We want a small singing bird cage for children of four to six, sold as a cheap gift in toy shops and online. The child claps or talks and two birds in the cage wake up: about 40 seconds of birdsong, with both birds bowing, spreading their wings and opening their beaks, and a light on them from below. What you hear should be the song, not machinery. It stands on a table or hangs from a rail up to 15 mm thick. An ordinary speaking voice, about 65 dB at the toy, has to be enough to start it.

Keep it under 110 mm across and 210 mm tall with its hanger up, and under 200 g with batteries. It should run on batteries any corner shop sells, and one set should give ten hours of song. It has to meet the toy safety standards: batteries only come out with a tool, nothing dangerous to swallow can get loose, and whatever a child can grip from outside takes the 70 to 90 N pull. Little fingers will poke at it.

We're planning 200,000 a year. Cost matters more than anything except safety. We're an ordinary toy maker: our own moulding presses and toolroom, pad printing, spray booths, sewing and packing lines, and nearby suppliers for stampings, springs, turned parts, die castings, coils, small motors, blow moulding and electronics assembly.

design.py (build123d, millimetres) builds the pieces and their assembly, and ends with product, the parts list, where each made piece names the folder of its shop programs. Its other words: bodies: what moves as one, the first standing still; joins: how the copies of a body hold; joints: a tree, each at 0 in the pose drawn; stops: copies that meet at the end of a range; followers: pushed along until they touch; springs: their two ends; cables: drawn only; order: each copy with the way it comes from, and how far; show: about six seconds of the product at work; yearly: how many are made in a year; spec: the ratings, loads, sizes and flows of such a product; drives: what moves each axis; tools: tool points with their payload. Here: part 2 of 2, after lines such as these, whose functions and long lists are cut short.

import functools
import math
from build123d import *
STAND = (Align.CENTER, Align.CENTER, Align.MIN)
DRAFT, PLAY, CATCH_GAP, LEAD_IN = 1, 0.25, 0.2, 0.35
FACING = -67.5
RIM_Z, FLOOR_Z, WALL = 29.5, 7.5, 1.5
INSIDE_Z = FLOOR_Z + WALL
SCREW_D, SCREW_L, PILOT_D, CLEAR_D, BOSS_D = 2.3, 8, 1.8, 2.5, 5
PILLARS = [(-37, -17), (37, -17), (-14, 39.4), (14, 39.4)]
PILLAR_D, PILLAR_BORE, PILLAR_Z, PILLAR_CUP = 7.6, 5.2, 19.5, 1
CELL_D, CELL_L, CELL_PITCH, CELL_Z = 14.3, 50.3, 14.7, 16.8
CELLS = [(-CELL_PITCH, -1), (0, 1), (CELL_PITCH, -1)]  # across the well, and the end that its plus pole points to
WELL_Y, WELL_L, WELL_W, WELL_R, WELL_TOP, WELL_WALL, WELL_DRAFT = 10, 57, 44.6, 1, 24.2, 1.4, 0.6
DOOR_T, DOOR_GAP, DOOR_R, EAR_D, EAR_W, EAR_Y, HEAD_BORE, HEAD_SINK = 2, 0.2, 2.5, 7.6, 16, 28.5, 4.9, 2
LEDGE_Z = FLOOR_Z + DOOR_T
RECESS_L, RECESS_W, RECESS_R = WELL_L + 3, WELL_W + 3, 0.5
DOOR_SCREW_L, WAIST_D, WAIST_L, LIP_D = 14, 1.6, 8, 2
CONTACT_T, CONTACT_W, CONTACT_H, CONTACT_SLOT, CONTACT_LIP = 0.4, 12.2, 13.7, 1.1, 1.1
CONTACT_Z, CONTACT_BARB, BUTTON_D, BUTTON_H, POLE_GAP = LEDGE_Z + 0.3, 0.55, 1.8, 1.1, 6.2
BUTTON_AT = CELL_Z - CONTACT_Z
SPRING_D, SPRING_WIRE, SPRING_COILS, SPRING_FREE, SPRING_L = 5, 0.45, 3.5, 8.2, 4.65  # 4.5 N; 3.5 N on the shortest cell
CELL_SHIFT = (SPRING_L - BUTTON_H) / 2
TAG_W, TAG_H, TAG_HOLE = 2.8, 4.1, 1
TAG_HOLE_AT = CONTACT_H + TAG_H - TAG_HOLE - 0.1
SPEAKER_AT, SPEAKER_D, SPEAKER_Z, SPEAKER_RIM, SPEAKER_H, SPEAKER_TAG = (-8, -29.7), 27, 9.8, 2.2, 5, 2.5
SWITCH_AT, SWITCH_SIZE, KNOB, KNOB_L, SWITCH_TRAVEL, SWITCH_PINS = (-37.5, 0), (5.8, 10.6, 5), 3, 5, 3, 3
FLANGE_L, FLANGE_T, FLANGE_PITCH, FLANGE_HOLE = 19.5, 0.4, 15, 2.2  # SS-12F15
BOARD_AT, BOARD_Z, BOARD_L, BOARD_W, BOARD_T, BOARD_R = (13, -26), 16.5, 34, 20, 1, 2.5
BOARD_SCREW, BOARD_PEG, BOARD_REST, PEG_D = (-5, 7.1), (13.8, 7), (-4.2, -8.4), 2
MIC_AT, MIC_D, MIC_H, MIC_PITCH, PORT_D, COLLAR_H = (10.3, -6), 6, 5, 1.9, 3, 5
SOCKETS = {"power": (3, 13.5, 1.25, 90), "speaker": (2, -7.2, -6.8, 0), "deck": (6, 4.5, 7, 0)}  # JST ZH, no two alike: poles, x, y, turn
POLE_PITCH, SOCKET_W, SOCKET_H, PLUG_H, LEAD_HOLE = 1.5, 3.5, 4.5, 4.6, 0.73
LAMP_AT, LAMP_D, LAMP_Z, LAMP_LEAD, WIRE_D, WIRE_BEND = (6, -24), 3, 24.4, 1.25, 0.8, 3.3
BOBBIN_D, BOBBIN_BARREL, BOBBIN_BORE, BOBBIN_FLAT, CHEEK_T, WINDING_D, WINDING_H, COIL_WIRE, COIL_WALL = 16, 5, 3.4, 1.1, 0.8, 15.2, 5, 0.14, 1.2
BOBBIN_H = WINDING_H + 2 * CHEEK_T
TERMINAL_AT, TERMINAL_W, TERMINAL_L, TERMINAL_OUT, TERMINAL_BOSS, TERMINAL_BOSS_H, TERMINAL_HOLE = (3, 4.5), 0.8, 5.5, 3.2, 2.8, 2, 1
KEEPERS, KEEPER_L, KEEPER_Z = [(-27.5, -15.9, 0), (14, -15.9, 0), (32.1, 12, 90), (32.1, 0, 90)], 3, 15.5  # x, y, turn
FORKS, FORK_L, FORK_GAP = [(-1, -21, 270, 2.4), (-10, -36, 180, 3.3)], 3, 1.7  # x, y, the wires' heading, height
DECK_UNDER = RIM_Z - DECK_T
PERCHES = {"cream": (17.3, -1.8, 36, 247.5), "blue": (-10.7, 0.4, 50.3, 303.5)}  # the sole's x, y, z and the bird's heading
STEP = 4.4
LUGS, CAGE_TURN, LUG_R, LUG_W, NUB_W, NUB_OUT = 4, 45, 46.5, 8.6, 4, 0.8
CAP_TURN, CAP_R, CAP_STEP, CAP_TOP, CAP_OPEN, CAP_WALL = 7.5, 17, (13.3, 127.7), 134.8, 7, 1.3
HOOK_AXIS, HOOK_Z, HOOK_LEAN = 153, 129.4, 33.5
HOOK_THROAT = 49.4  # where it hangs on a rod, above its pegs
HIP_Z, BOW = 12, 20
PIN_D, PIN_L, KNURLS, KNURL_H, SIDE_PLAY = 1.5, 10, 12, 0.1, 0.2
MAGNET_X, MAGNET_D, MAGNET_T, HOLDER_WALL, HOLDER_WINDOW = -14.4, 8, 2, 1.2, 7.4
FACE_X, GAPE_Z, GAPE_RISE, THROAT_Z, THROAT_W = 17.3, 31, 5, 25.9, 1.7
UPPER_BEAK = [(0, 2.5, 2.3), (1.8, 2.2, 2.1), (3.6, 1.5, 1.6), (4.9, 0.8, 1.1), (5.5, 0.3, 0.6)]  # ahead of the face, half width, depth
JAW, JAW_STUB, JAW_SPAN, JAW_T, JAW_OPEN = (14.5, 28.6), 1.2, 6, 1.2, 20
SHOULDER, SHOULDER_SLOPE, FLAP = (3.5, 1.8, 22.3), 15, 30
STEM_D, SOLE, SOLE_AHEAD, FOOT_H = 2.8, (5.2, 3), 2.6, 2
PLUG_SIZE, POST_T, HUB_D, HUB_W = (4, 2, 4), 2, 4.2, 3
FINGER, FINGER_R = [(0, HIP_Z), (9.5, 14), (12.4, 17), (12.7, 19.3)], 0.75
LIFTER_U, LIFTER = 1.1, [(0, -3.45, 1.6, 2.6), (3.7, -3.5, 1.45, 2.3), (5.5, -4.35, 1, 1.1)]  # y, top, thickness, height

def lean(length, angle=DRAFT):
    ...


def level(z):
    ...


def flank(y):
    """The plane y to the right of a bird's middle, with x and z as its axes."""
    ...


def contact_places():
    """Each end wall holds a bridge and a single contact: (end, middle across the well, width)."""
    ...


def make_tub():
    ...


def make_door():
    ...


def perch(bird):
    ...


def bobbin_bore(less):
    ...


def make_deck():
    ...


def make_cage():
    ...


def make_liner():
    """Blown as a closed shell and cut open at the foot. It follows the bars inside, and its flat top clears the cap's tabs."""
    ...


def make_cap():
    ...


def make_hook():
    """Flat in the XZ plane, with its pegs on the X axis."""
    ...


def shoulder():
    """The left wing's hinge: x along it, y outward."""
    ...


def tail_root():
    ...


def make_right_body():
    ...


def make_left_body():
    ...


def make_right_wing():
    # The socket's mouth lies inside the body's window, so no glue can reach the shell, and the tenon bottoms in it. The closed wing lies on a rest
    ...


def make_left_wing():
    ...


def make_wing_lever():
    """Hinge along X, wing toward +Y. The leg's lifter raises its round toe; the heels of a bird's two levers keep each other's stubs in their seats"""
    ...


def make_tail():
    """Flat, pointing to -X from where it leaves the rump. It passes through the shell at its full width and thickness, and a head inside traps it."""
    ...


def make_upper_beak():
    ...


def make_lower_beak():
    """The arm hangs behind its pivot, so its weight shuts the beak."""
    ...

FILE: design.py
def make_leg():
    a, b = SOLE
    with BuildPart() as leg:
        # Oval foot that sweeps up into the shank: height, middle, half length, half width
        for z, x, half_l, half_w in ((0, SOLE_AHEAD, a - 0.2, b - 0.1), (0.6, SOLE_AHEAD, a, b), (1.4, SOLE_AHEAD - 0.3, a - 0.7, b - 0.4),
                                     (FOOT_H, SOLE_AHEAD - 1.4, a - 2.2, b - 1), (2.6, 0.2, 1.8, 1.55), (3.3, 0, 1.45, 1.42)):
            with BuildSketch(level(z)):
                with Locations((x, 0)):
                    Ellipse(half_l, half_w, rotation=0)
        loft()
        with Locations((0, 0, 3)):
            Cylinder(STEM_D / 2, HIP_Z - 3, align=STAND, rotation=(0, 0, 90))
        with Locations((0, 0, -PLUG_SIZE[2])):
            Box(*PLUG_SIZE, align=STAND)
        chamfer(leg.edges().group_by(Axis.Z)[0], 0.3)
        with Locations((0, 0, HIP_Z)):
            Cylinder(HUB_D / 2, HUB_W, rotation=(90, 0, 0))
        # The post stands still inside the rocking body: its finger opens the beak, and its lifter raises the wing levers from below
        lifter = Pos(0, -SHOULDER[1], 0) * shoulder() * Pos(LIFTER_U, 0, 0)
        base = (lifter * Pos(0, 0, LIFTER[0][1] - LIFTER[0][3] * 0.65)).position
        with BuildSketch(Plane.XZ):
            for p, q in [*zip(FINGER, FINGER[1:]), ((0, HIP_Z), (base.X, base.Z))]:
                SlotCenterPoint(((p[0] + q[0]) / 2, (p[1] + q[1]) / 2), q, 2 * FINGER_R)
        extrude(amount=POST_T / 2, both=True)
        for y, top, thick, high in [(-y, *rest) for y, *rest in LIFTER[:0:-1]] + LIFTER:
            with BuildSketch(Plane(lifter * Location(flank(y)))):
                with Locations((0, top - high / 2)):
                    Ellipse(high / 2, thick / 2, rotation=90)
        loft(ruled=True)
        with Locations((0, 0, HIP_Z)):
            Cylinder(PIN_D / 2, HUB_W, rotation=(90, 0, 0), mode=Mode.SUBTRACT)
        chamfer([e for e in leg.edges().filter_by(GeomType.CIRCLE) if abs(e.radius - PIN_D / 2) < 0.01 and abs(abs(e.arc_center.Y) - HUB_W / 2) < 0.01], 0.3)
    return leg.part


# ---------------------------------------------------------------- electrics

def contact_edge(buttons):
    """One side of the plate, from its foot to its top, with the barb that bites into the slot."""
    y = max(buttons) + CONTACT_W / 2 - 0.3
    return [(0, y), (9.2, y), (9.2, y + CONTACT_BARB), (9.7, y + CONTACT_BARB), (11.2, y), (CONTACT_H - 0.8, y), (CONTACT_H, y - 0.8)]


def contact(buttons, tag):
    """A button meets a cell's plus pole; at a minus pole it centres the spring."""
    edge, top = contact_edge(buttons), BUTTON_D / 2
    with BuildPart() as plate:
        with BuildSketch():
            Polygon(*edge, *[(x, -y) for x, y in reversed(edge)], align=None)
            if tag:
                with Locations((CONTACT_H, 0)):
                    Rectangle(TAG_H, TAG_W, align=(Align.MIN, Align.CENTER))
                with Locations((TAG_HOLE_AT, 0)):
                    Circle(TAG_HOLE / 2, mode=Mode.SUBTRACT)
        extrude(amount=CONTACT_T)
        for z, mode in ((CONTACT_T, Mode.ADD), (0, Mode.SUBTRACT)):
            with Locations(*[(BUTTON_AT, y, z) for y in buttons]):
                Cone(top + BUTTON_H, top, BUTTON_H, align=STAND, mode=mode)
    return plate.part


BRIDGE_BUTTONS = (-CELL_PITCH / 2, CELL_PITCH / 2)


def make_bridge_contact():
    return contact(BRIDGE_BUTTONS, False)


def make_end_contact():
    return contact((0,), True)


def make_cell_spring():
    with BuildPart() as spring:
        with BuildSketch():
            Circle(SPRING_D / 2)
            Circle(SPRING_D / 2 - SPRING_WIRE, mode=Mode.SUBTRACT)
        extrude(amount=SPRING_L)
    return spring.part


def terminal_spots():
    """The winding's start, then its finish."""
    return [(TERMINAL_AT[0], side * TERMINAL_AT[1]) for side in (1, -1)]


def make_bobbin():
    """The flat in its bore drives it on the winder and clocks it under the deck."""
    with BuildPart() as bobbin:
        with BuildSketch(Plane.XZ):
            barrel, rim, thin = BOBBIN_BARREL / 2, BOBBIN_D / 2, CHEEK_T - 0.1
            Polygon((0, 0), (rim, 0), (rim, thin), (barrel, CHEEK_T), (barrel, BOBBIN_H - CHEEK_T), (rim, BOBBIN_H - thin), (rim, BOBBIN_H), (0, BOBBIN_H), align=None)
        revolve(axis=Axis.Z)
        with BuildSketch(level(BOBBIN_H)):
            add(bobbin_bore(0))
        extrude(amount=-BOBBIN_H, taper=WELL_DRAFT, mode=Mode.SUBTRACT)
        chamfer(bobbin.faces().sort_by(Axis.Z)[-1].inner_wires()[0].edges(), 0.3)
        # Two bosses hold the terminal pins
        with BuildSketch():
            with Locations(*terminal_spots()):
                Circle(TERMINAL_BOSS / 2)
        extrude(amount=-TERMINAL_BOSS_H, taper=DRAFT)
        with Locations(*[(*spot, -TERMINAL_BOSS_H) for spot in terminal_spots()]):
            Cylinder(TERMINAL_HOLE / 2, TERMINAL_L - TERMINAL_OUT, align=STAND, mode=Mode.SUBTRACT)
        # The start lead runs in to the barrel through a slot in the lower cheek, and the finish leaves by a notch
        with BuildSketch():
            for side, inner in ((1, barrel + 0.3), (-1, WINDING_D / 2 - 1)):
                with Locations((0, side * (inner + rim))):
                    SlotOverall(2 * rim, 1.2, rotation=90)
        extrude(amount=CHEEK_T, mode=Mode.SUBTRACT)
    return bobbin.part


def make_winding():
    """860 turns of 0.14 enamelled wire, 30 ohms. Plus on its start makes the top a north pole."""
    with BuildPart() as winding:
        with BuildSketch(level(CHEEK_T)):
            Circle(WINDING_D / 2)
            Circle(BOBBIN_BARREL / 2, mode=Mode.SUBTRACT)
        extrude(amount=WINDING_H)
    return winding.part


def make_coil_pin():
    """Its corners bite into the bobbin and hold the wire's wraps."""
    with BuildPart() as pin:
        Box(TERMINAL_W, TERMINAL_W, TERMINAL_L, align=STAND)
        chamfer(pin.edges().group_by(Axis.Z)[-1], 0.2)
    return pin.part


def socket_length(poles):
    return (poles + 1) * POLE_PITCH


def make_board():
    with BuildPart() as board:
        with BuildSketch():
            RectangleRounded(BOARD_L, BOARD_W, BOARD_R)
            for spot, d in ((BOARD_SCREW, CLEAR_D + 0.2), (BOARD_PEG, PEG_D + 0.2)):
                with Locations(spot):
                    Circle(d / 2, mode=Mode.SUBTRACT)
            for poles, x, y, turn in [*SOCKETS.values()]:
                with Locations(Pos(x, y) * Rot(0, 0, turn)):
                    with GridLocations(POLE_PITCH, 0, poles, 1):
                        Circle(LEAD_HOLE / 2, mode=Mode.SUBTRACT)
            with Locations(MIC_AT):
                with GridLocations(MIC_PITCH, 0, 2, 1):
                    Circle(LEAD_HOLE / 2, mode=Mode.SUBTRACT)
        extrude(amount=BOARD_T)
    return board.part


def make_socket(poles):
    """JST ZH top-entry header; a slot in one wall keys its plug."""
    with BuildPart() as socket:
        Box(socket_length(poles), SOCKET_W, SOCKET_H, align=STAND)
        with Locations((0, 0, 1.2)):
            Box(socket_length(poles) - 0.9, SOCKET_W - 0.9, SOCKET_H, align=STAND, mode=Mode.SUBTRACT)
        with Locations((0, SOCKET_W / 2, 2.4)):
            Box(1, 1.2, SOCKET_H, align=STAND, mode=Mode.SUBTRACT)
        with Locations((0, 0, -BOARD_T - 0.6)):
            with GridLocations(POLE_PITCH, 0, poles, 1):
                Cylinder(0.25, BOARD_T + 4, align=STAND)
    return socket.part


def make_plug(poles):
    with BuildPart() as plug:
        with Locations((0, 0, 1.2)):
            Box(socket_length(poles) - 0.9, SOCKET_W - 0.9, PLUG_H, align=STAND)
            with GridLocations(POLE_PITCH, 0, poles, 1):
                Cylinder(0.25, 2.4, align=STAND, mode=Mode.SUBTRACT)
        with Locations((0, SOCKET_W / 2 - 0.3, 2.6)):
            Box(0.8, 0.6, PLUG_H - 1.4, align=STAND)
        with Locations((0, 0, SOCKET_H + 0.5)):
            Box(socket_length(poles), SOCKET_W - 0.9, PLUG_H + 0.7 - SOCKET_H, align=STAND)
    return plug.part


def make_microphone():
    """Hangs under the board, facing the port in the floor."""
    with BuildPart() as microphone:
        with Locations((0, 0, -MIC_H)):
            Cylinder(MIC_D / 2, MIC_H, align=STAND)
            Cylinder(MIC_D / 2 - 0.6, 0.2, align=STAND, mode=Mode.SUBTRACT)
        with GridLocations(MIC_PITCH, 0, 2, 1):
            Cylinder(0.25, BOARD_T + 0.8, align=STAND)
    return microphone.part


def make_speaker():
    """Cone down, with two solder tags on its back."""
    r = SPEAKER_D / 2
    with BuildPart() as speaker:
        with BuildSketch(Plane.XZ):
            Polygon((r - 1.3, 0), (r, 0), (r, SPEAKER_RIM), (r - 3, SPEAKER_RIM), (6.5, SPEAKER_RIM + 0.8), (6.5, SPEAKER_H), (0, SPEAKER_H),
                    (0, 1), (4, 1.6), (r - 1.3, 0.5), align=None)
        revolve(axis=Axis.Z)
        with Locations(*[(-r + 3.5, y, SPEAKER_RIM) for y in (-SPEAKER_TAG, SPEAKER_TAG)]):
            Box(2.5, 2, 0.6, align=STAND)
    return speaker.part


def make_switch_body():
    """Slide switch, knob down and terminals up."""
    with BuildPart() as switch:
        Box(*SWITCH_SIZE, align=STAND)
        with BuildSketch():
            RectangleRounded(SWITCH_SIZE[0], FLANGE_L, 2)
            with GridLocations(0, FLANGE_PITCH, 1, 2):
                Circle(FLANGE_HOLE / 2, mode=Mode.SUBTRACT)
        extrude(amount=FLANGE_T)
        Box(KNOB + 0.2, KNOB + SWITCH_TRAVEL, 0.6, align=STAND, mode=Mode.SUBTRACT)
        with Locations((0, 0, 0.6)):
            Box(KNOB + 1.6, KNOB + 3 + SWITCH_TRAVEL, 2.2, align=STAND, mode=Mode.SUBTRACT)
        with Locations(*[(0, k * SWITCH_TRAVEL, SWITCH_SIZE[2]) for k in (-1, 0, 1)]):
            Box(1.4, 0.4, SWITCH_PINS, align=STAND)
    return switch.part


def make_switch_knob():
    with BuildPart() as knob:
        with Locations((0, 0, 0.65)):
            Box(KNOB + 1.5, KNOB + 3, 2.1, align=STAND)
        with Locations((0, 0, 0.65 - KNOB_L)):
            Box(KNOB, KNOB, KNOB_L, align=STAND)
    return knob.part


def make_lamp():
    with BuildPart() as lamp:
        Cylinder(LAMP_D / 2 + 0.4, 1, align=STAND)
        Cylinder(LAMP_D / 2, 5.2, align=STAND)
        fillet(lamp.edges().sort_by(Axis.Z)[-1], LAMP_D / 2 - 0.1)
        with Locations(*[(x, 0, -4) for x in (-LAMP_LEAD, LAMP_LEAD)]):
            Box(0.5, 0.5, 4, align=STAND)
    return lamp.part


def make_cell():
    with BuildPart() as cell:
        Cylinder(CELL_D / 2, CELL_L - 1.2, align=STAND)
        chamfer(cell.edges().filter_by(GeomType.CIRCLE), 0.4)
        Cylinder(2.55, CELL_L, align=STAND)
    return cell.part


def tapping_screw(shank):
    """shank: radius and height from its point to its head."""
    with BuildPart() as screw:
        with BuildSketch(Plane.XZ):
            Polygon((0, shank[0][1]), *shank, (2.2, 0), (2.2, 1.1), (1.45, 1.9), (0, 1.9), align=None)
        revolve(axis=Axis.Z)
        with Locations((0, 0, 1.9)):
            for turn in (0, 90):
                Box(2.2, 0.5, 2, rotation=(0, 0, turn), mode=Mode.SUBTRACT)
    return screw.part


def make_screw():
    return tapping_screw([(0.25, -SCREW_L), (SCREW_D / 2, 1.8 - SCREW_L), (SCREW_D / 2, 0)])


def make_door_screw():
    """Blunt, and waisted so that it can leave the tub's boss but not the door."""
    r, waist = SCREW_D / 2, WAIST_D / 2
    return tapping_screw([(waist, -DOOR_SCREW_L), (r, 0.6 - DOOR_SCREW_L), (r, -WAIST_L), (waist, -WAIST_L), (waist, 0)])


def make_hip_pin():
    """A straight knurl in the middle bites into the leg's hub; the ends run in the body halves."""
    with BuildPart() as pin:
        Cylinder(PIN_D / 2, PIN_L, align=STAND)
        chamfer(pin.edges().filter_by(GeomType.CIRCLE), 0.3)
        with BuildSketch(level(PIN_L / 2)):
            with PolarLocations(PIN_D / 2 - KNURL_H / 2, KNURLS):
                RegularPolygon(1.5 * KNURL_H, 3)
        extrude(amount=HUB_W / 2 - 0.3, both=True)
    return pin.part


def make_magnet():
    """N35, fitted with its north pole down."""
    with BuildPart() as magnet:
        Cylinder(MAGNET_D / 2, MAGNET_T, align=STAND)
        chamfer(magnet.edges().filter_by(GeomType.CIRCLE), 0.15)
    return magnet.part


# ---------------------------------------------------------------- assembly

BASE = Rot(0, 0, FACING)
CAP = BASE * Rot(0, 0, CAP_TURN)
HOOK_PIVOT = CAP * Pos(0, 0, HOOK_Z) * Rot(0, 0, HOOK_AXIS)
HOOK = HOOK_PIVOT * Rot(HOOK_LEAN, 0, 0)
CREAM, BLUE = (BASE * perch(bird) for bird in ("cream", "blue"))
BOARD = BASE * Pos(*BOARD_AT, BOARD_Z)
COIL = Pos(MAGNET_X, 0, STEP - COIL_WALL - BOBBIN_H)
TERMINALS = [COIL * Pos(*spot, -TERMINAL_BOSS_H - TERMINAL_OUT) for spot in terminal_spots()]
LEVERS = (shoulder(), Pos(0, -2 * SHOULDER[1], 0) * shoulder() * Rot(0, 0, 180))


def socket_place(name):
    poles, x, y, turn = SOCKETS[name]
    return BOARD * Pos(x, y, BOARD_T) * Rot(0, 0, turn)


def contact_place(end, y):
    wall = WELL_L / 2 - lean(CONTACT_Z - LEDGE_Z, WELL_DRAFT)
    return BASE * Pos(0, WELL_Y, 0) * Rot(0, 0, 90 - 90 * end) * Pos(wall, end * y, CONTACT_Z) * Rot(0, -90 - WELL_DRAFT, 0)


SPRINGS = [contact_place(-plus, y) * Pos(BUTTON_AT, 0, CONTACT_T) for y, plus in CELLS]

if __name__ == "__main__":
    left_body, right_body, left_wing, right_wing = make_left_body(), make_right_body(), make_left_wing(), make_right_wing()
    leg, tail, lever, upper_beak, lower_beak = make_leg(), make_tail(), make_wing_lever(), make_upper_beak(), make_lower_beak()
    bridge, end_contact, bobbin, winding = make_bridge_contact(), make_end_contact(), make_bobbin(), make_winding()
    screw, cell, pin, magnet = make_screw(), make_cell(), make_hip_pin(), make_magnet()
    spring, coil_pin = make_cell_spring(), make_coil_pin()
    assembly = Compound(children=[
        BASE * make_tub(),  # Tub-1
        BASE * make_door(),  # Battery door-1
        BASE * make_deck(),  # Deck-1
        BASE * Rot(0, 0, CAGE_TURN) * make_cage(),  # Cage-1
        BASE * make_liner(),  # Liner-1
        CAP * make_cap(),  # Cap-1
        HOOK * make_hook(),  # Hook-1
        CREAM * leg,  # Cream leg-1
        CREAM * left_body,  # Cream left body-1
        CREAM * right_body,  # Cream right body-1
        CREAM * left_wing,  # Cream left wing-1
        CREAM * right_wing,  # Cream right wing-1
        CREAM * tail_root() * tail,  # Cream tail-1
        BLUE * leg,  # Blue leg-1
        BLUE * left_body,  # Blue left body-1
        BLUE * right_body,  # Blue right body-1
        BLUE * left_wing,  # Blue left wing-1
        BLUE * right_wing,  # Blue right wing-1
        BLUE * tail_root() * tail,  # Blue tail-1
        *[bird * upper_beak for bird in (CREAM, BLUE)],  # Upper beak
        *[bird * lower_beak for bird in (CREAM, BLUE)],  # Lower beak
        *[bird * place * lever for bird in (CREAM, BLUE) for place in LEVERS],  # Wing lever
        *[bird * Pos(0, PIN_L / 2, HIP_Z) * Rot(90, 0, 0) * pin for bird in (CREAM, BLUE)],  # Hip pin
        *[bird * Pos(MAGNET_X, 0, STEP + HOLDER_WALL + 0.05) * magnet for bird in (CREAM, BLUE)],  # Magnet
        *[bird * COIL * bobbin for bird in (CREAM, BLUE)],  # Bobbin
        *[bird * COIL * winding for bird in (CREAM, BLUE)],  # Winding
        *[bird * place * coil_pin for bird in (CREAM, BLUE) for place in TERMINALS],  # Coil pin
        *[contact_place(end, y) * end_contact for end, y, _ in contact_places()[::2]],  # End contact
        *[contact_place(end, y) * bridge for end, y, _ in contact_places()[1::2]],  # Bridge contact
        *[place * spring for place in SPRINGS],  # Cell spring
        *[BASE * Pos(plus * (CELL_SHIFT - CELL_L / 2), WELL_Y + y, CELL_Z) * Rot(0, 90 * plus, 0) * cell for y, plus in CELLS],  # Cell
        BASE * Pos(*SPEAKER_AT, SPEAKER_Z) * make_speaker(),  # Speaker-1
        BASE * Pos(*SWITCH_AT, INSIDE_Z) * make_switch_body(),  # Switch body-1
        BASE * Pos(SWITCH_AT[0], SWITCH_AT[1] + SWITCH_TRAVEL / 2, INSIDE_Z) * make_switch_knob(),  # Switch knob-1
        BASE * Pos(*LAMP_AT, LAMP_Z) * make_lamp(),  # Lamp-1
        BOARD * make_board(),  # Board-1
        BOARD * Pos(*MIC_AT, 0) * make_microphone(),  # Microphone-1
        socket_place("speaker") * make_socket(SOCKETS["speaker"][0]),  # Socket-1
        socket_place("speaker") * make_plug(SOCKETS["speaker"][0]),  # Plug-1
        socket_place("power") * make_socket(SOCKETS["power"][0]),  # Battery socket-1
        socket_place("power") * make_plug(SOCKETS["power"][0]),  # Battery plug-1
        socket_place("deck") * make_socket(SOCKETS["deck"][0]),  # Deck socket-1
        socket_place("deck") * make_plug(SOCKETS["deck"][0]),  # Deck plug-1
        *[BASE * Pos(*spot, PILLAR_Z - WALL) * Rot(180, 0, 0) * screw for spot in PILLARS],  # Screw
        BOARD * Pos(*BOARD_SCREW, BOARD_T) * screw,  # Screw-5
        BASE * Pos(0, WELL_Y + EAR_Y, FLOOR_Z + HEAD_SINK) * Rot(180, 0, 0) * make_door_screw(),  # Door screw-1
    ])


def at(place, x=0, y=0, z=0):
    return [round(v, 3) for v in (place * Pos(x, y, z)).position]


def way(place, x, y, z):
    return [round(b - a, 4) for a, b in zip(place.position, (place * Pos(x, y, z)).position)]


def moulded(folder, colour, material="ABS"):
    return {"folder": folder, "material": material, "finish": f"{colour} plastic"}


ORANGE, RED, PLUMAGE = "#ff6e24", "#c8242c", {"Cream": "#ffd8b4", "Blue": "#26b4c4"}
SWITCH = "slide switch SS-12F15, 0.5 A 50 V"
pieces = {
    "Tub": moulded("tub", ORANGE), "Battery door": moulded("door", ORANGE), "Deck": moulded("deck", ORANGE),
    "Liner": {"folder": "liner", "material": "PET", "finish": "clear white"},
    "Cage": moulded("cage", "#f3eff8", "PP"), "Cap": moulded("cap", ORANGE, "PP"), "Hook": moulded("hook", ORANGE, "PP"),
    **{f"{bird} {name}": moulded(name.replace(" ", "_"), colour) for bird, colour in PLUMAGE.items()
       for name in ("leg", "left body", "right body", "left wing", "right wing", "tail")},
    "Upper beak": moulded("upper_beak", RED), "Lower beak": moulded("lower_beak", RED),
    "Wing lever": moulded("wing_lever", "white"), "Bobbin": moulded("bobbin", "white", "PA6"),
    **{f"{kind} contact": {"folder": f"{kind.lower()}_contact", "material": "steel DC01", "finish": "nickel"} for kind in ("End", "Bridge")},
    "Cell spring": {"folder": "cell_spring", "material": "spring steel", "finish": "nickel"},
    "Board": {"folder": "board", "material": "FR4", "finish": "green"},
    "Hip pin": {"bought": f"knurled toy axle {PIN_D} x {PIN_L} mm", "material": "steel", "finish": "nickel"},
    "Magnet": {"bought": f"MAGNET {MAGNET_D}x{MAGNET_T}"},
    "Screw": {"bought": f"TAPPING {SCREW_D}x{SCREW_L}"}, "Cell": {"bought": "CELL AA", "grams": 23}, "Lamp": {"bought": f"LED {LAMP_D}", "finish": "clear blue"},
    "Door screw": {"bought": f"captive tapping screw {SCREW_D} x {DOOR_SCREW_L} mm, pan head, waisted", "material": "steel", "finish": "zinc steel",
                   "threads": [{"male": True, "d": SCREW_D, "pitch": -1, "from": [0, 0, -WAIST_L], "to": [0, 0, -DOOR_SCREW_L]}]},
    "Coil pin": {"bought": f"square terminal pin {TERMINAL_W} x {TERMINAL_L} mm, tinned", "material": "brass", "finish": "nickel"},
    "Winding": {"bought": f"coil winding of enamelled copper wire {COIL_WIRE} mm, 860 turns, 30 ohm, 4.5 V", "material": "copper", "finish": "copper", "grams": 3.7},
    "Speaker": {"bought": "speaker 27 mm, 8 ohm 0.25 W", "material": "steel", "finish": "zinc steel", "grams": 4.5},
    "Microphone": {"bought": "electret microphone 6 x 5 mm", "material": "aluminium", "finish": "aluminium", "grams": 0.3},
    "Switch body": {"bought": SWITCH, "material": "steel", "finish": "nickel", "grams": 0.6},
    "Switch knob": {"bought": SWITCH, "material": "PA6", "finish": "black plastic", "grams": 0.1},
    "Socket": {"bought": "JST B2B-ZR header, 1 A", "material": "PA6", "finish": "white plastic", "grams": 0.1},
    "Plug": {"bought": "JST ZHR-2 plug, 1 A", "material": "PA6", "finish": "white plastic", "grams": 0.1},
    "Battery socket": {"bought": "JST B3B-ZR header, 1 A", "material": "PA6", "finish": "white plastic", "grams": 0.1},
    "Battery plug": {"bought": "JST ZHR-3 plug, 1 A", "material": "PA6", "finish": "white plastic", "grams": 0.1},
    "Deck socket": {"bought": "JST B6B-ZR header, 1 A", "material": "PA6", "finish": "white plastic", "grams": 0.2},
    "Deck plug": {"bought": "JST ZHR-6 plug, 1 A", "material": "PA6", "finish": "white plastic", "grams": 0.2},
}
bodies, joints, followers, stops, drives = {"frame": []}, [], [], [], []
joins = [["Cage-1", "Deck-1", "snap"], ["Cap-1", "Cage-1", "snap"], ["Hook-1", "Cap-1", "snap"], ["Lamp-1", "Deck-1", "glue"],
         ["Speaker-1", "Tub-1", "glue"], ["Switch body-1", "Tub-1", "glue"], ["Deck plug-1", "Deck socket-1", "press"],
         ["Plug-1", "Socket-1", "press"], ["Battery plug-1", "Battery socket-1", "press"],
         *[[copy, "Board-1", "solder"] for copy in ("Socket-1", "Battery socket-1", "Deck socket-1", "Microphone-1")]]
SPRING_PLATES = ("Bridge contact-1", "Bridge contact-2", "End contact-1")
joins += [[f"Cell spring-{n}", plate, "solder"] for n, plate in enumerate(SPRING_PLATES, 1)]
joins += [[plate, "Tub-1", "press"] for plate in (*SPRING_PLATES, "End contact-2")]
springs = [{"copy": f"Cell spring-{n}", "from": ["frame", at(place)], "to": ["frame", at(place, z=SPRING_L)]} for n, place in enumerate(SPRINGS, 1)]
UP, DOWN = [0, 0, 1], [0, 0, -1]
order = [{"group": f"minus contact {n}", "steps": [{"put": [plate]}, {"put": [f"Cell spring-{n}"], "from": way(place, 0, 0, 1), "travel": 6}]}
         for n, (plate, place) in enumerate(zip(SPRING_PLATES, SPRINGS), 1)]

for n, (name, bird) in enumerate((("Cream", CREAM), ("Blue", BLUE)), 1):
    key, left, right = name.lower(), way(bird, 0, 1, 0), way(bird, 0, -1, 0)
    leg_copy, tail_copy, left_half, right_half = (f"{name} {piece}-1" for piece in ("leg", "tail", "left body", "right body"))
    pin_copy, magnet_copy, beak_copy, jaw_copy, bobbin_copy, winding_copy = (f"{piece}-{n}" for piece in ("Hip pin", "Magnet", "Upper beak", "Lower beak", "Bobbin", "Winding"))
    terminals = [f"Coil pin-{2 * n - 1}", f"Coil pin-{2 * n}"]
    bodies[key], bodies[f"{key} beak"] = [left_half, right_half, tail_copy, beak_copy, magnet_copy], [jaw_copy]
    joins += [[left_half, right_half, "glue"], [tail_copy, right_half, "glue"], [beak_copy, right_half, "glue"], [magnet_copy, right_half, "glue"],
              [pin_copy, leg_copy, "press"], [leg_copy, "Deck-1", "glue"], [bobbin_copy, "Deck-1", "glue"], [winding_copy, bobbin_copy, "linked"],
              *[[terminal, bobbin_copy, "press"] for terminal in terminals]]
    joints += [{"name": f"{key} bow", "type": "hinge", "on": "frame", "moves": key, "at": at(bird, z=HIP_Z), "axis": left, "range": [0, BOW]},
               {"name": f"{key} beak", "type": "hinge", "on": key, "moves": f"{key} beak", "at": at(bird, JAW[0], 0, JAW[1]), "axis": left, "range": [0, JAW_OPEN]}]
    followers.append({"joint": f"{key} beak", "between": [jaw_copy, leg_copy], "toward": -1})
    stops += [{"joint": f"{key} bow", "at": 0, "between": [right_half, "Deck-1"]}, {"joint": f"{key} bow", "at": BOW, "between": [right_half, leg_copy]}]
    # The coil repels the magnet directly. At 0, 10 and 20 degrees it gives 0.99, 0.49 and 0.24 mN m on new cells (135 mA) and 0.78, 0.39 and 0.19 at 3.6 V;
    # weight, wings and dry ABS (friction 0.35) take 0.26, 0.23 and 0.18. Rated is the stroke's mean at 3.6 V
    drives.append({"joint": f"{key} bow", "by": [winding_copy, magnet_copy], "rated": 0.00042, "peak": 0.00098, "speed": 400, "brake": False})
    order += [{"group": f"{key} leg", "steps": [{"put": [leg_copy]}, {"put": [pin_copy], "from": left, "travel": 12}]},
              {"group": f"{key} coil", "steps": [{"put": [bobbin_copy]}, {"put": terminals, "from": DOWN, "travel": 6}, {"put": [winding_copy], "in_place": "wound"}]}]
    for k, (side, half, inward) in enumerate((("left", left_half, right), ("right", right_half, left))):
        wing, wing_copy, lever_copy = f"{key} {side} wing", f"{name} {side} wing-1", f"Wing lever-{2 * n - 1 + k}"
        bodies[wing] = [wing_copy, lever_copy]
        joins.append([wing_copy, lever_copy, "glue"])
        joints.append({"name": wing, "type": "hinge", "on": key, "moves": wing, "at": at(bird * LEVERS[k]), "axis": way(bird * LEVERS[k], 1, 0, 0), "range": [0, FLAP]})
        followers.append({"joint": wing, "between": [lever_copy, leg_copy], "toward": -1})
        stops.append({"joint": wing, "at": 0, "between": [wing_copy, half]})
        # The wing lies in a nest under its half, and the lever is pushed through the window into its seats and the wing's socket at once
        order.append({"group": f"{key} {side} side", "steps": [{"put": [wing_copy]}, *[{"put": [copy], "from": inward, "travel": 14} for copy in (half, lever_copy)]]})
    order.append({"group": f"{key} bird", "steps": [
        {"put": [f"@{key} right side"]}, *[{"put": [copy], "from": left, "travel": 12} for copy in (f"@{key} leg", jaw_copy, beak_copy, tail_copy, magnet_copy, f"@{key} left side")]]})

bodies |= {"hook": ["Hook-1"], "switch": ["Switch knob-1"]}
# The hook is a loose bail that falls to either side until its loop meets the cap's rim; the switch has its own detent
joints += [{"name": "hook", "type": "hinge", "on": "frame", "moves": "hook", "at": at(HOOK_PIVOT), "axis": way(HOOK_PIVOT, -1, 0, 0), "range": [0, 2 * HOOK_LEAN], "holds_by": "hand"},
           {"name": "power", "type": "slide", "on": "frame", "moves": "switch", "at": at(BASE, *SWITCH_AT, INSIDE_Z), "axis": way(BASE, 0, -1, 0),
            "range": [0, SWITCH_TRAVEL], "holds_by": ["Switch knob-1", "Switch body-1"]}]
stops += [{"joint": "hook", "at": angle, "between": ["Hook-1", "Cap-1"]} for angle in (0, 2 * HOOK_LEAN)]
order += [
    {"group": "cage", "steps": [
        {"put": ["Deck-1"]}, {"put": ["@cream coil"], "from": DOWN, "travel": 25}, {"put": ["@blue coil"], "from": DOWN, "travel": 40},
        {"put": ["Lamp-1"], "from": DOWN, "travel": 12}, {"put": ["@cream bird"], "from": UP, "travel": 40}, {"put": ["@blue bird"], "from": UP, "travel": 30},
        {"put": ["Liner-1"], "from": UP, "travel": 60}, {"put": ["Cage-1"], "from": UP, "travel": 100}, {"put": ["Cap-1"], "from": UP, "travel": 10},
        {"put": ["Hook-1"], "turn": {"at": at(HOOK_PIVOT), "axis": way(HOOK_PIVOT, -1, 0, 0), "angle": HOOK_LEAN}, "from": UP, "travel": 12}]},
    {"group": "board", "steps": [{"put": ["Board-1"]}, {"put": ["Socket-1", "Battery socket-1", "Deck socket-1"], "from": UP, "travel": 8}, {"put": ["Microphone-1"], "from": DOWN, "travel": 8}]},
    {"put": ["Tub-1"]},
    *[{"put": [copy], "from": DOWN, "travel": 30} for copy in ("@minus contact 1", "@minus contact 2", "@minus contact 3", "End contact-2")],
    {"put": ["Speaker-1"], "from": UP, "travel": 25}, {"put": ["Switch body-1", "Switch knob-1"], "from": UP, "travel": 28},
    {"put": ["@board"], "from": UP, "travel": 22}, {"put": ["Screw-5"], "from": UP, "travel": 22},
    {"put": ["Plug-1", "Battery plug-1"], "from": UP, "travel": 14},
    # The cage lies on its side in front of the open tub while its plug is pushed home; its leads then fall in one loop over the speaker
    {"put": ["Deck plug-1"], "from": UP, "travel": 14},
    {"put": ["@cage"], "from": UP, "travel": 20}, {"put": [f"Screw-{n}" for n in (1, 2, 3, 4)], "from": DOWN, "travel": 30},
    {"put": ["Cell-1", "Cell-2", "Cell-3"], "from": DOWN, "travel": 28},
    {"put": ["Battery door-1"], "turn": {"at": at(BASE, 0, WELL_Y - RECESS_W / 2 + DOOR_GAP, FLOOR_Z), "axis": way(BASE, -1, 0, 0), "angle": 10},
     "path": [way(BASE, 0, 4.5, -0.8), [0, 0, -15]]},
    {"put": ["Door screw-1"], "from": DOWN, "travel": 24}]


def wire(colour, *points, d=WIRE_D):
    """30 AWG hook-up wire through points (x, y, z, direction) of the tub's frame."""
    return {"d": d, "finish": colour if colour == "copper" else f"{colour} plastic", "through": [["frame", at(BASE, *p[:3]), way(BASE, *p[3])] for p in points]}


def pole(name, number):
    """Where a wire dives into a pole of a plug."""
    spot = (BASE.inverse() * socket_place(name) * Pos((number - (SOCKETS[name][0] + 1) / 2) * POLE_PITCH, 0, 1.2 + PLUG_H)).position
    return *spot, DOWN


def over(name, number, dx, dy):
    """The top of the bend before that pole, for a wire that runs along dx, dy."""
    x, y, z, _ = pole(name, number)
    return x - dx * WIRE_BEND, y - dy * WIRE_BEND, z + WIRE_BEND, (dx, dy, 0)


def on_coil(bird, x, y, z, direction):
    return *at(perch(bird) * COIL, x, y, z), way(perch(bird), *direction)


def winding_end(bird, side):
    """From the winding through the cheek's slot (side 1) or notch (-1) to the root of its pin, where it is wrapped and soldered."""
    x, y = TERMINAL_AT
    r = BOBBIN_BARREL / 2 + 1 if side > 0 else WINDING_D / 2 - 0.3
    return wire("copper", on_coil(bird, 0, side * r, CHEEK_T, DOWN), on_coil(bird, x - TERMINAL_W / 2, side * y, -TERMINAL_BOSS_H - 0.8, (1, 0, 0)), d=COIL_WIRE)


def in_bundle(number, x, y, heading, drop=0):
    """The deck's six leads lie two abreast and three deep: where the one of that pole passes x, y."""
    along = Vector(1, 0).rotate(Axis.Z, heading)
    aside, layer = (number % 2 - 0.5) * WIRE_D, 2 - (number - 1) // 2
    return x + along.Y * aside, y - along.X * aside, DECK_UNDER - (layer + 0.6) * (WIRE_D + 0.05) - drop, tuple(along)


def deck_lead(colour, number, *start):
    """From its terminal through the last fork, round the slack loop and back to its pole of the deck plug."""
    x, y, z, _ = end = pole("deck", number)
    bend = in_bundle(number, x, y, 0)[2] - z
    return wire(colour, *start, *[in_bundle(number, *spot) for spot in (FORKS[-1][:3], *SLACK, (x - bend, y, 0))], end)


def coil_lead(colour, number, bird, side, *between):
    x, y = TERMINAL_AT
    foot = -TERMINAL_BOSS_H - TERMINAL_OUT
    start = on_coil(bird, x, side * y, foot, DOWN) if bird == "blue" else on_coil(bird, x + TERMINAL_W / 2, side * y, foot + 0.5, (1, 0, -0.2))
    return deck_lead(colour, number, start, *[in_bundle(number, *spot) for spot in (*between, FORKS[0][:3], (-1, -29, 270))])


# One rail: 4.5 V from three AA cells, 0.46 A at its peak. The slide switch lies in the plus lead and is the stop: it cuts coils, speaker and lamp.
#   plus contact - switch - J1.1 - resettable fuse F1; minus contact - J1.3. The well's lips keep a reversed cell from making contact,
#   and D2 across the rail trips F1 if the battery leads are crossed. J1's middle pole is empty: its plug is too wide for the speaker's socket,
#   and the speaker's plug can't reach both of its live poles
#   speaker, 8 ohm, 0.18 A peak: J2, driven by Q3 through R7
#   lamp, 10 mA: anode on J3.1, from U1 through R5; cathode on J3.2
#   coils, 135 mA each: red starts on plus (J3.4, J3.5), blue ends on Q2 (J3.3, J3.6), with D1 across them
#   microphone: on the board, fed through the filter R8, C4, and amplified by Q1 and Q4 for the trigger of U1
# Plugs bear 1 A and wires 0.8 A. No wire crosses a joint. A dab of hot melt closes each fork; it isn't drawn
TAG_X, TAG_Z, LAMP_TAG_Z = WELL_L / 2 - 0.2, CONTACT_Z + TAG_HOLE_AT, LAMP_Z - 3.5
SWITCH_TOP, KEPT_Z = INSIDE_Z + SWITCH_SIZE[2] + SWITCH_PINS, KEEPER_Z - 2.5
KEPT_X, KEPT_Y = WELL_L / 2 + WELL_WALL + 0.7, WELL_Y - WELL_W / 2 - WELL_WALL - 0.7
SPEAKER_X, SPEAKER_BACK = SPEAKER_AT[0] - SPEAKER_D / 2 + 3.5, SPEAKER_Z + SPEAKER_RIM + 0.6
SLACK = [(-19, -36, 180, 2), (-28, -27, 90, 5), (-19, -17, 0, 5), (-1, -17, 0, 3.5)]  # x, y, heading, drop: 80 mm from the fork to the plug
cables = [
    wire("red", (-TAG_X, WELL_Y - CELL_PITCH, TAG_Z, (-1, 0, 0)), (-34, -3.5, 25, (-1, 0.5, -0.6)), (*SWITCH_AT, SWITCH_TOP, DOWN)),
    wire("red", (SWITCH_AT[0], SWITCH_AT[1] + SWITCH_TRAVEL, SWITCH_TOP, UP), (-40.5, -1, 22.5, (-0.2, -1, 0)), (-35, -10, 18, (0.7, -0.7, -0.5)),
         *[(x, KEPT_Y, KEPT_Z, (1, 0, 0)) for x in (KEEPERS[0][0], KEEPERS[1][0], 25)], (31.3, -21, 14, (0.2, -1, 0.3)), (33, -26.2, 23, UP), over("power", 1, -1, 0), pole("power", 1)),
    wire("black", (TAG_X, WELL_Y + CELL_PITCH, TAG_Z, (1, 0, 0)), (32.5, 24, 21.5, (0, -0.3, -1)), *[(KEPT_X, y, KEPT_Z, (0, -1, 0)) for _, y, _ in KEEPERS[2:]],
         (KEPT_X + 0.5, -10, 20, (0, -1, 1.2)), over("power", 3, -0.4, -0.9), pole("power", 3)),
    *[wire("white", (SPEAKER_X, SPEAKER_AT[1] + side * SPEAKER_TAG, SPEAKER_BACK, UP), (-12, SPEAKER_AT[1] + side * SPEAKER_TAG - 1.5, 17.5, (1, -0.6, 0)),
           (0, -39.5 + side * 0.5, 18.5, (1, -0.2, 0.2)), (pole("speaker", number)[0], -39.4, 23.3, UP), over("speaker", number, 0, 1), pole("speaker", number))
      for number, side in ((1, 1), (2, -1))],
    deck_lead("yellow", 1, (LAMP_AT[0] - LAMP_LEAD, LAMP_AT[1], LAMP_TAG_Z, (-1, -0.6, 0)), in_bundle(1, -2.5, -32, 250)),
    deck_lead("green", 2, (LAMP_AT[0] + LAMP_LEAD, LAMP_AT[1], LAMP_TAG_Z, (-0.5, -1, 0)), in_bundle(2, -1.5, -33, 230)),
    coil_lead("blue", 3, "blue", -1, (-13, -1, 310)), coil_lead("red", 4, "blue", 1, (-9.5, 2, 295)),
    coil_lead("red", 5, "cream", 1, (12, -6, 210)), coil_lead("blue", 6, "cream", -1, (9, -3, 235)),
    *[winding_end(bird, side) for bird in PERCHES for side in (1, -1)]]


def strokes(*angles):
    """Both birds bow to each angle in turn and fall back, about three times a second."""
    return [{"move": {"cream bow": to, "blue bow": to}, "seconds": seconds} for angle in angles for to, seconds in ((angle, 0.15), (0, 0.2))]


product = {
    "name": "Sound-activated mini bird cage", "yearly": 200000, "pieces": pieces, "bodies": bodies, "joins": joins, "joints": joints, "stops": stops,
    "followers": followers, "springs": springs, "drives": drives, "cables": cables, "order": order,
    "tools": [{"on": f"Upper beak-{n}", "at": at(bird, FACE_X + UPPER_BEAK[-1][0], 0, GAPE_Z), "payload_kg": 0} for n, bird in ((1, CREAM), (2, BLUE))],
    "show": [{"light": True, "seconds": 0.4}, *strokes(BOW, BOW, BOW / 2, BOW / 2, BOW, BOW, BOW / 2, BOW),
             {"move": {"hook": HOOK_LEAN}, "seconds": 0.7}, *strokes(BOW, BOW / 2, BOW, BOW), {"move": {"hook": 0}, "seconds": 0.7}],
    "spec": {"size": [100, 100, None], "grams": 188, "volts": 4.5, "watts": 0.9, "run_hours": 10,
             # The hook carries only the toy, and swings into line with its weight
             "loads": [{"on": "Hook-1", "newtons": 1.8, "at": at(HOOK, z=HOOK_THROAT), "way": way(HOOK, 0, 0, 1)}]},
}
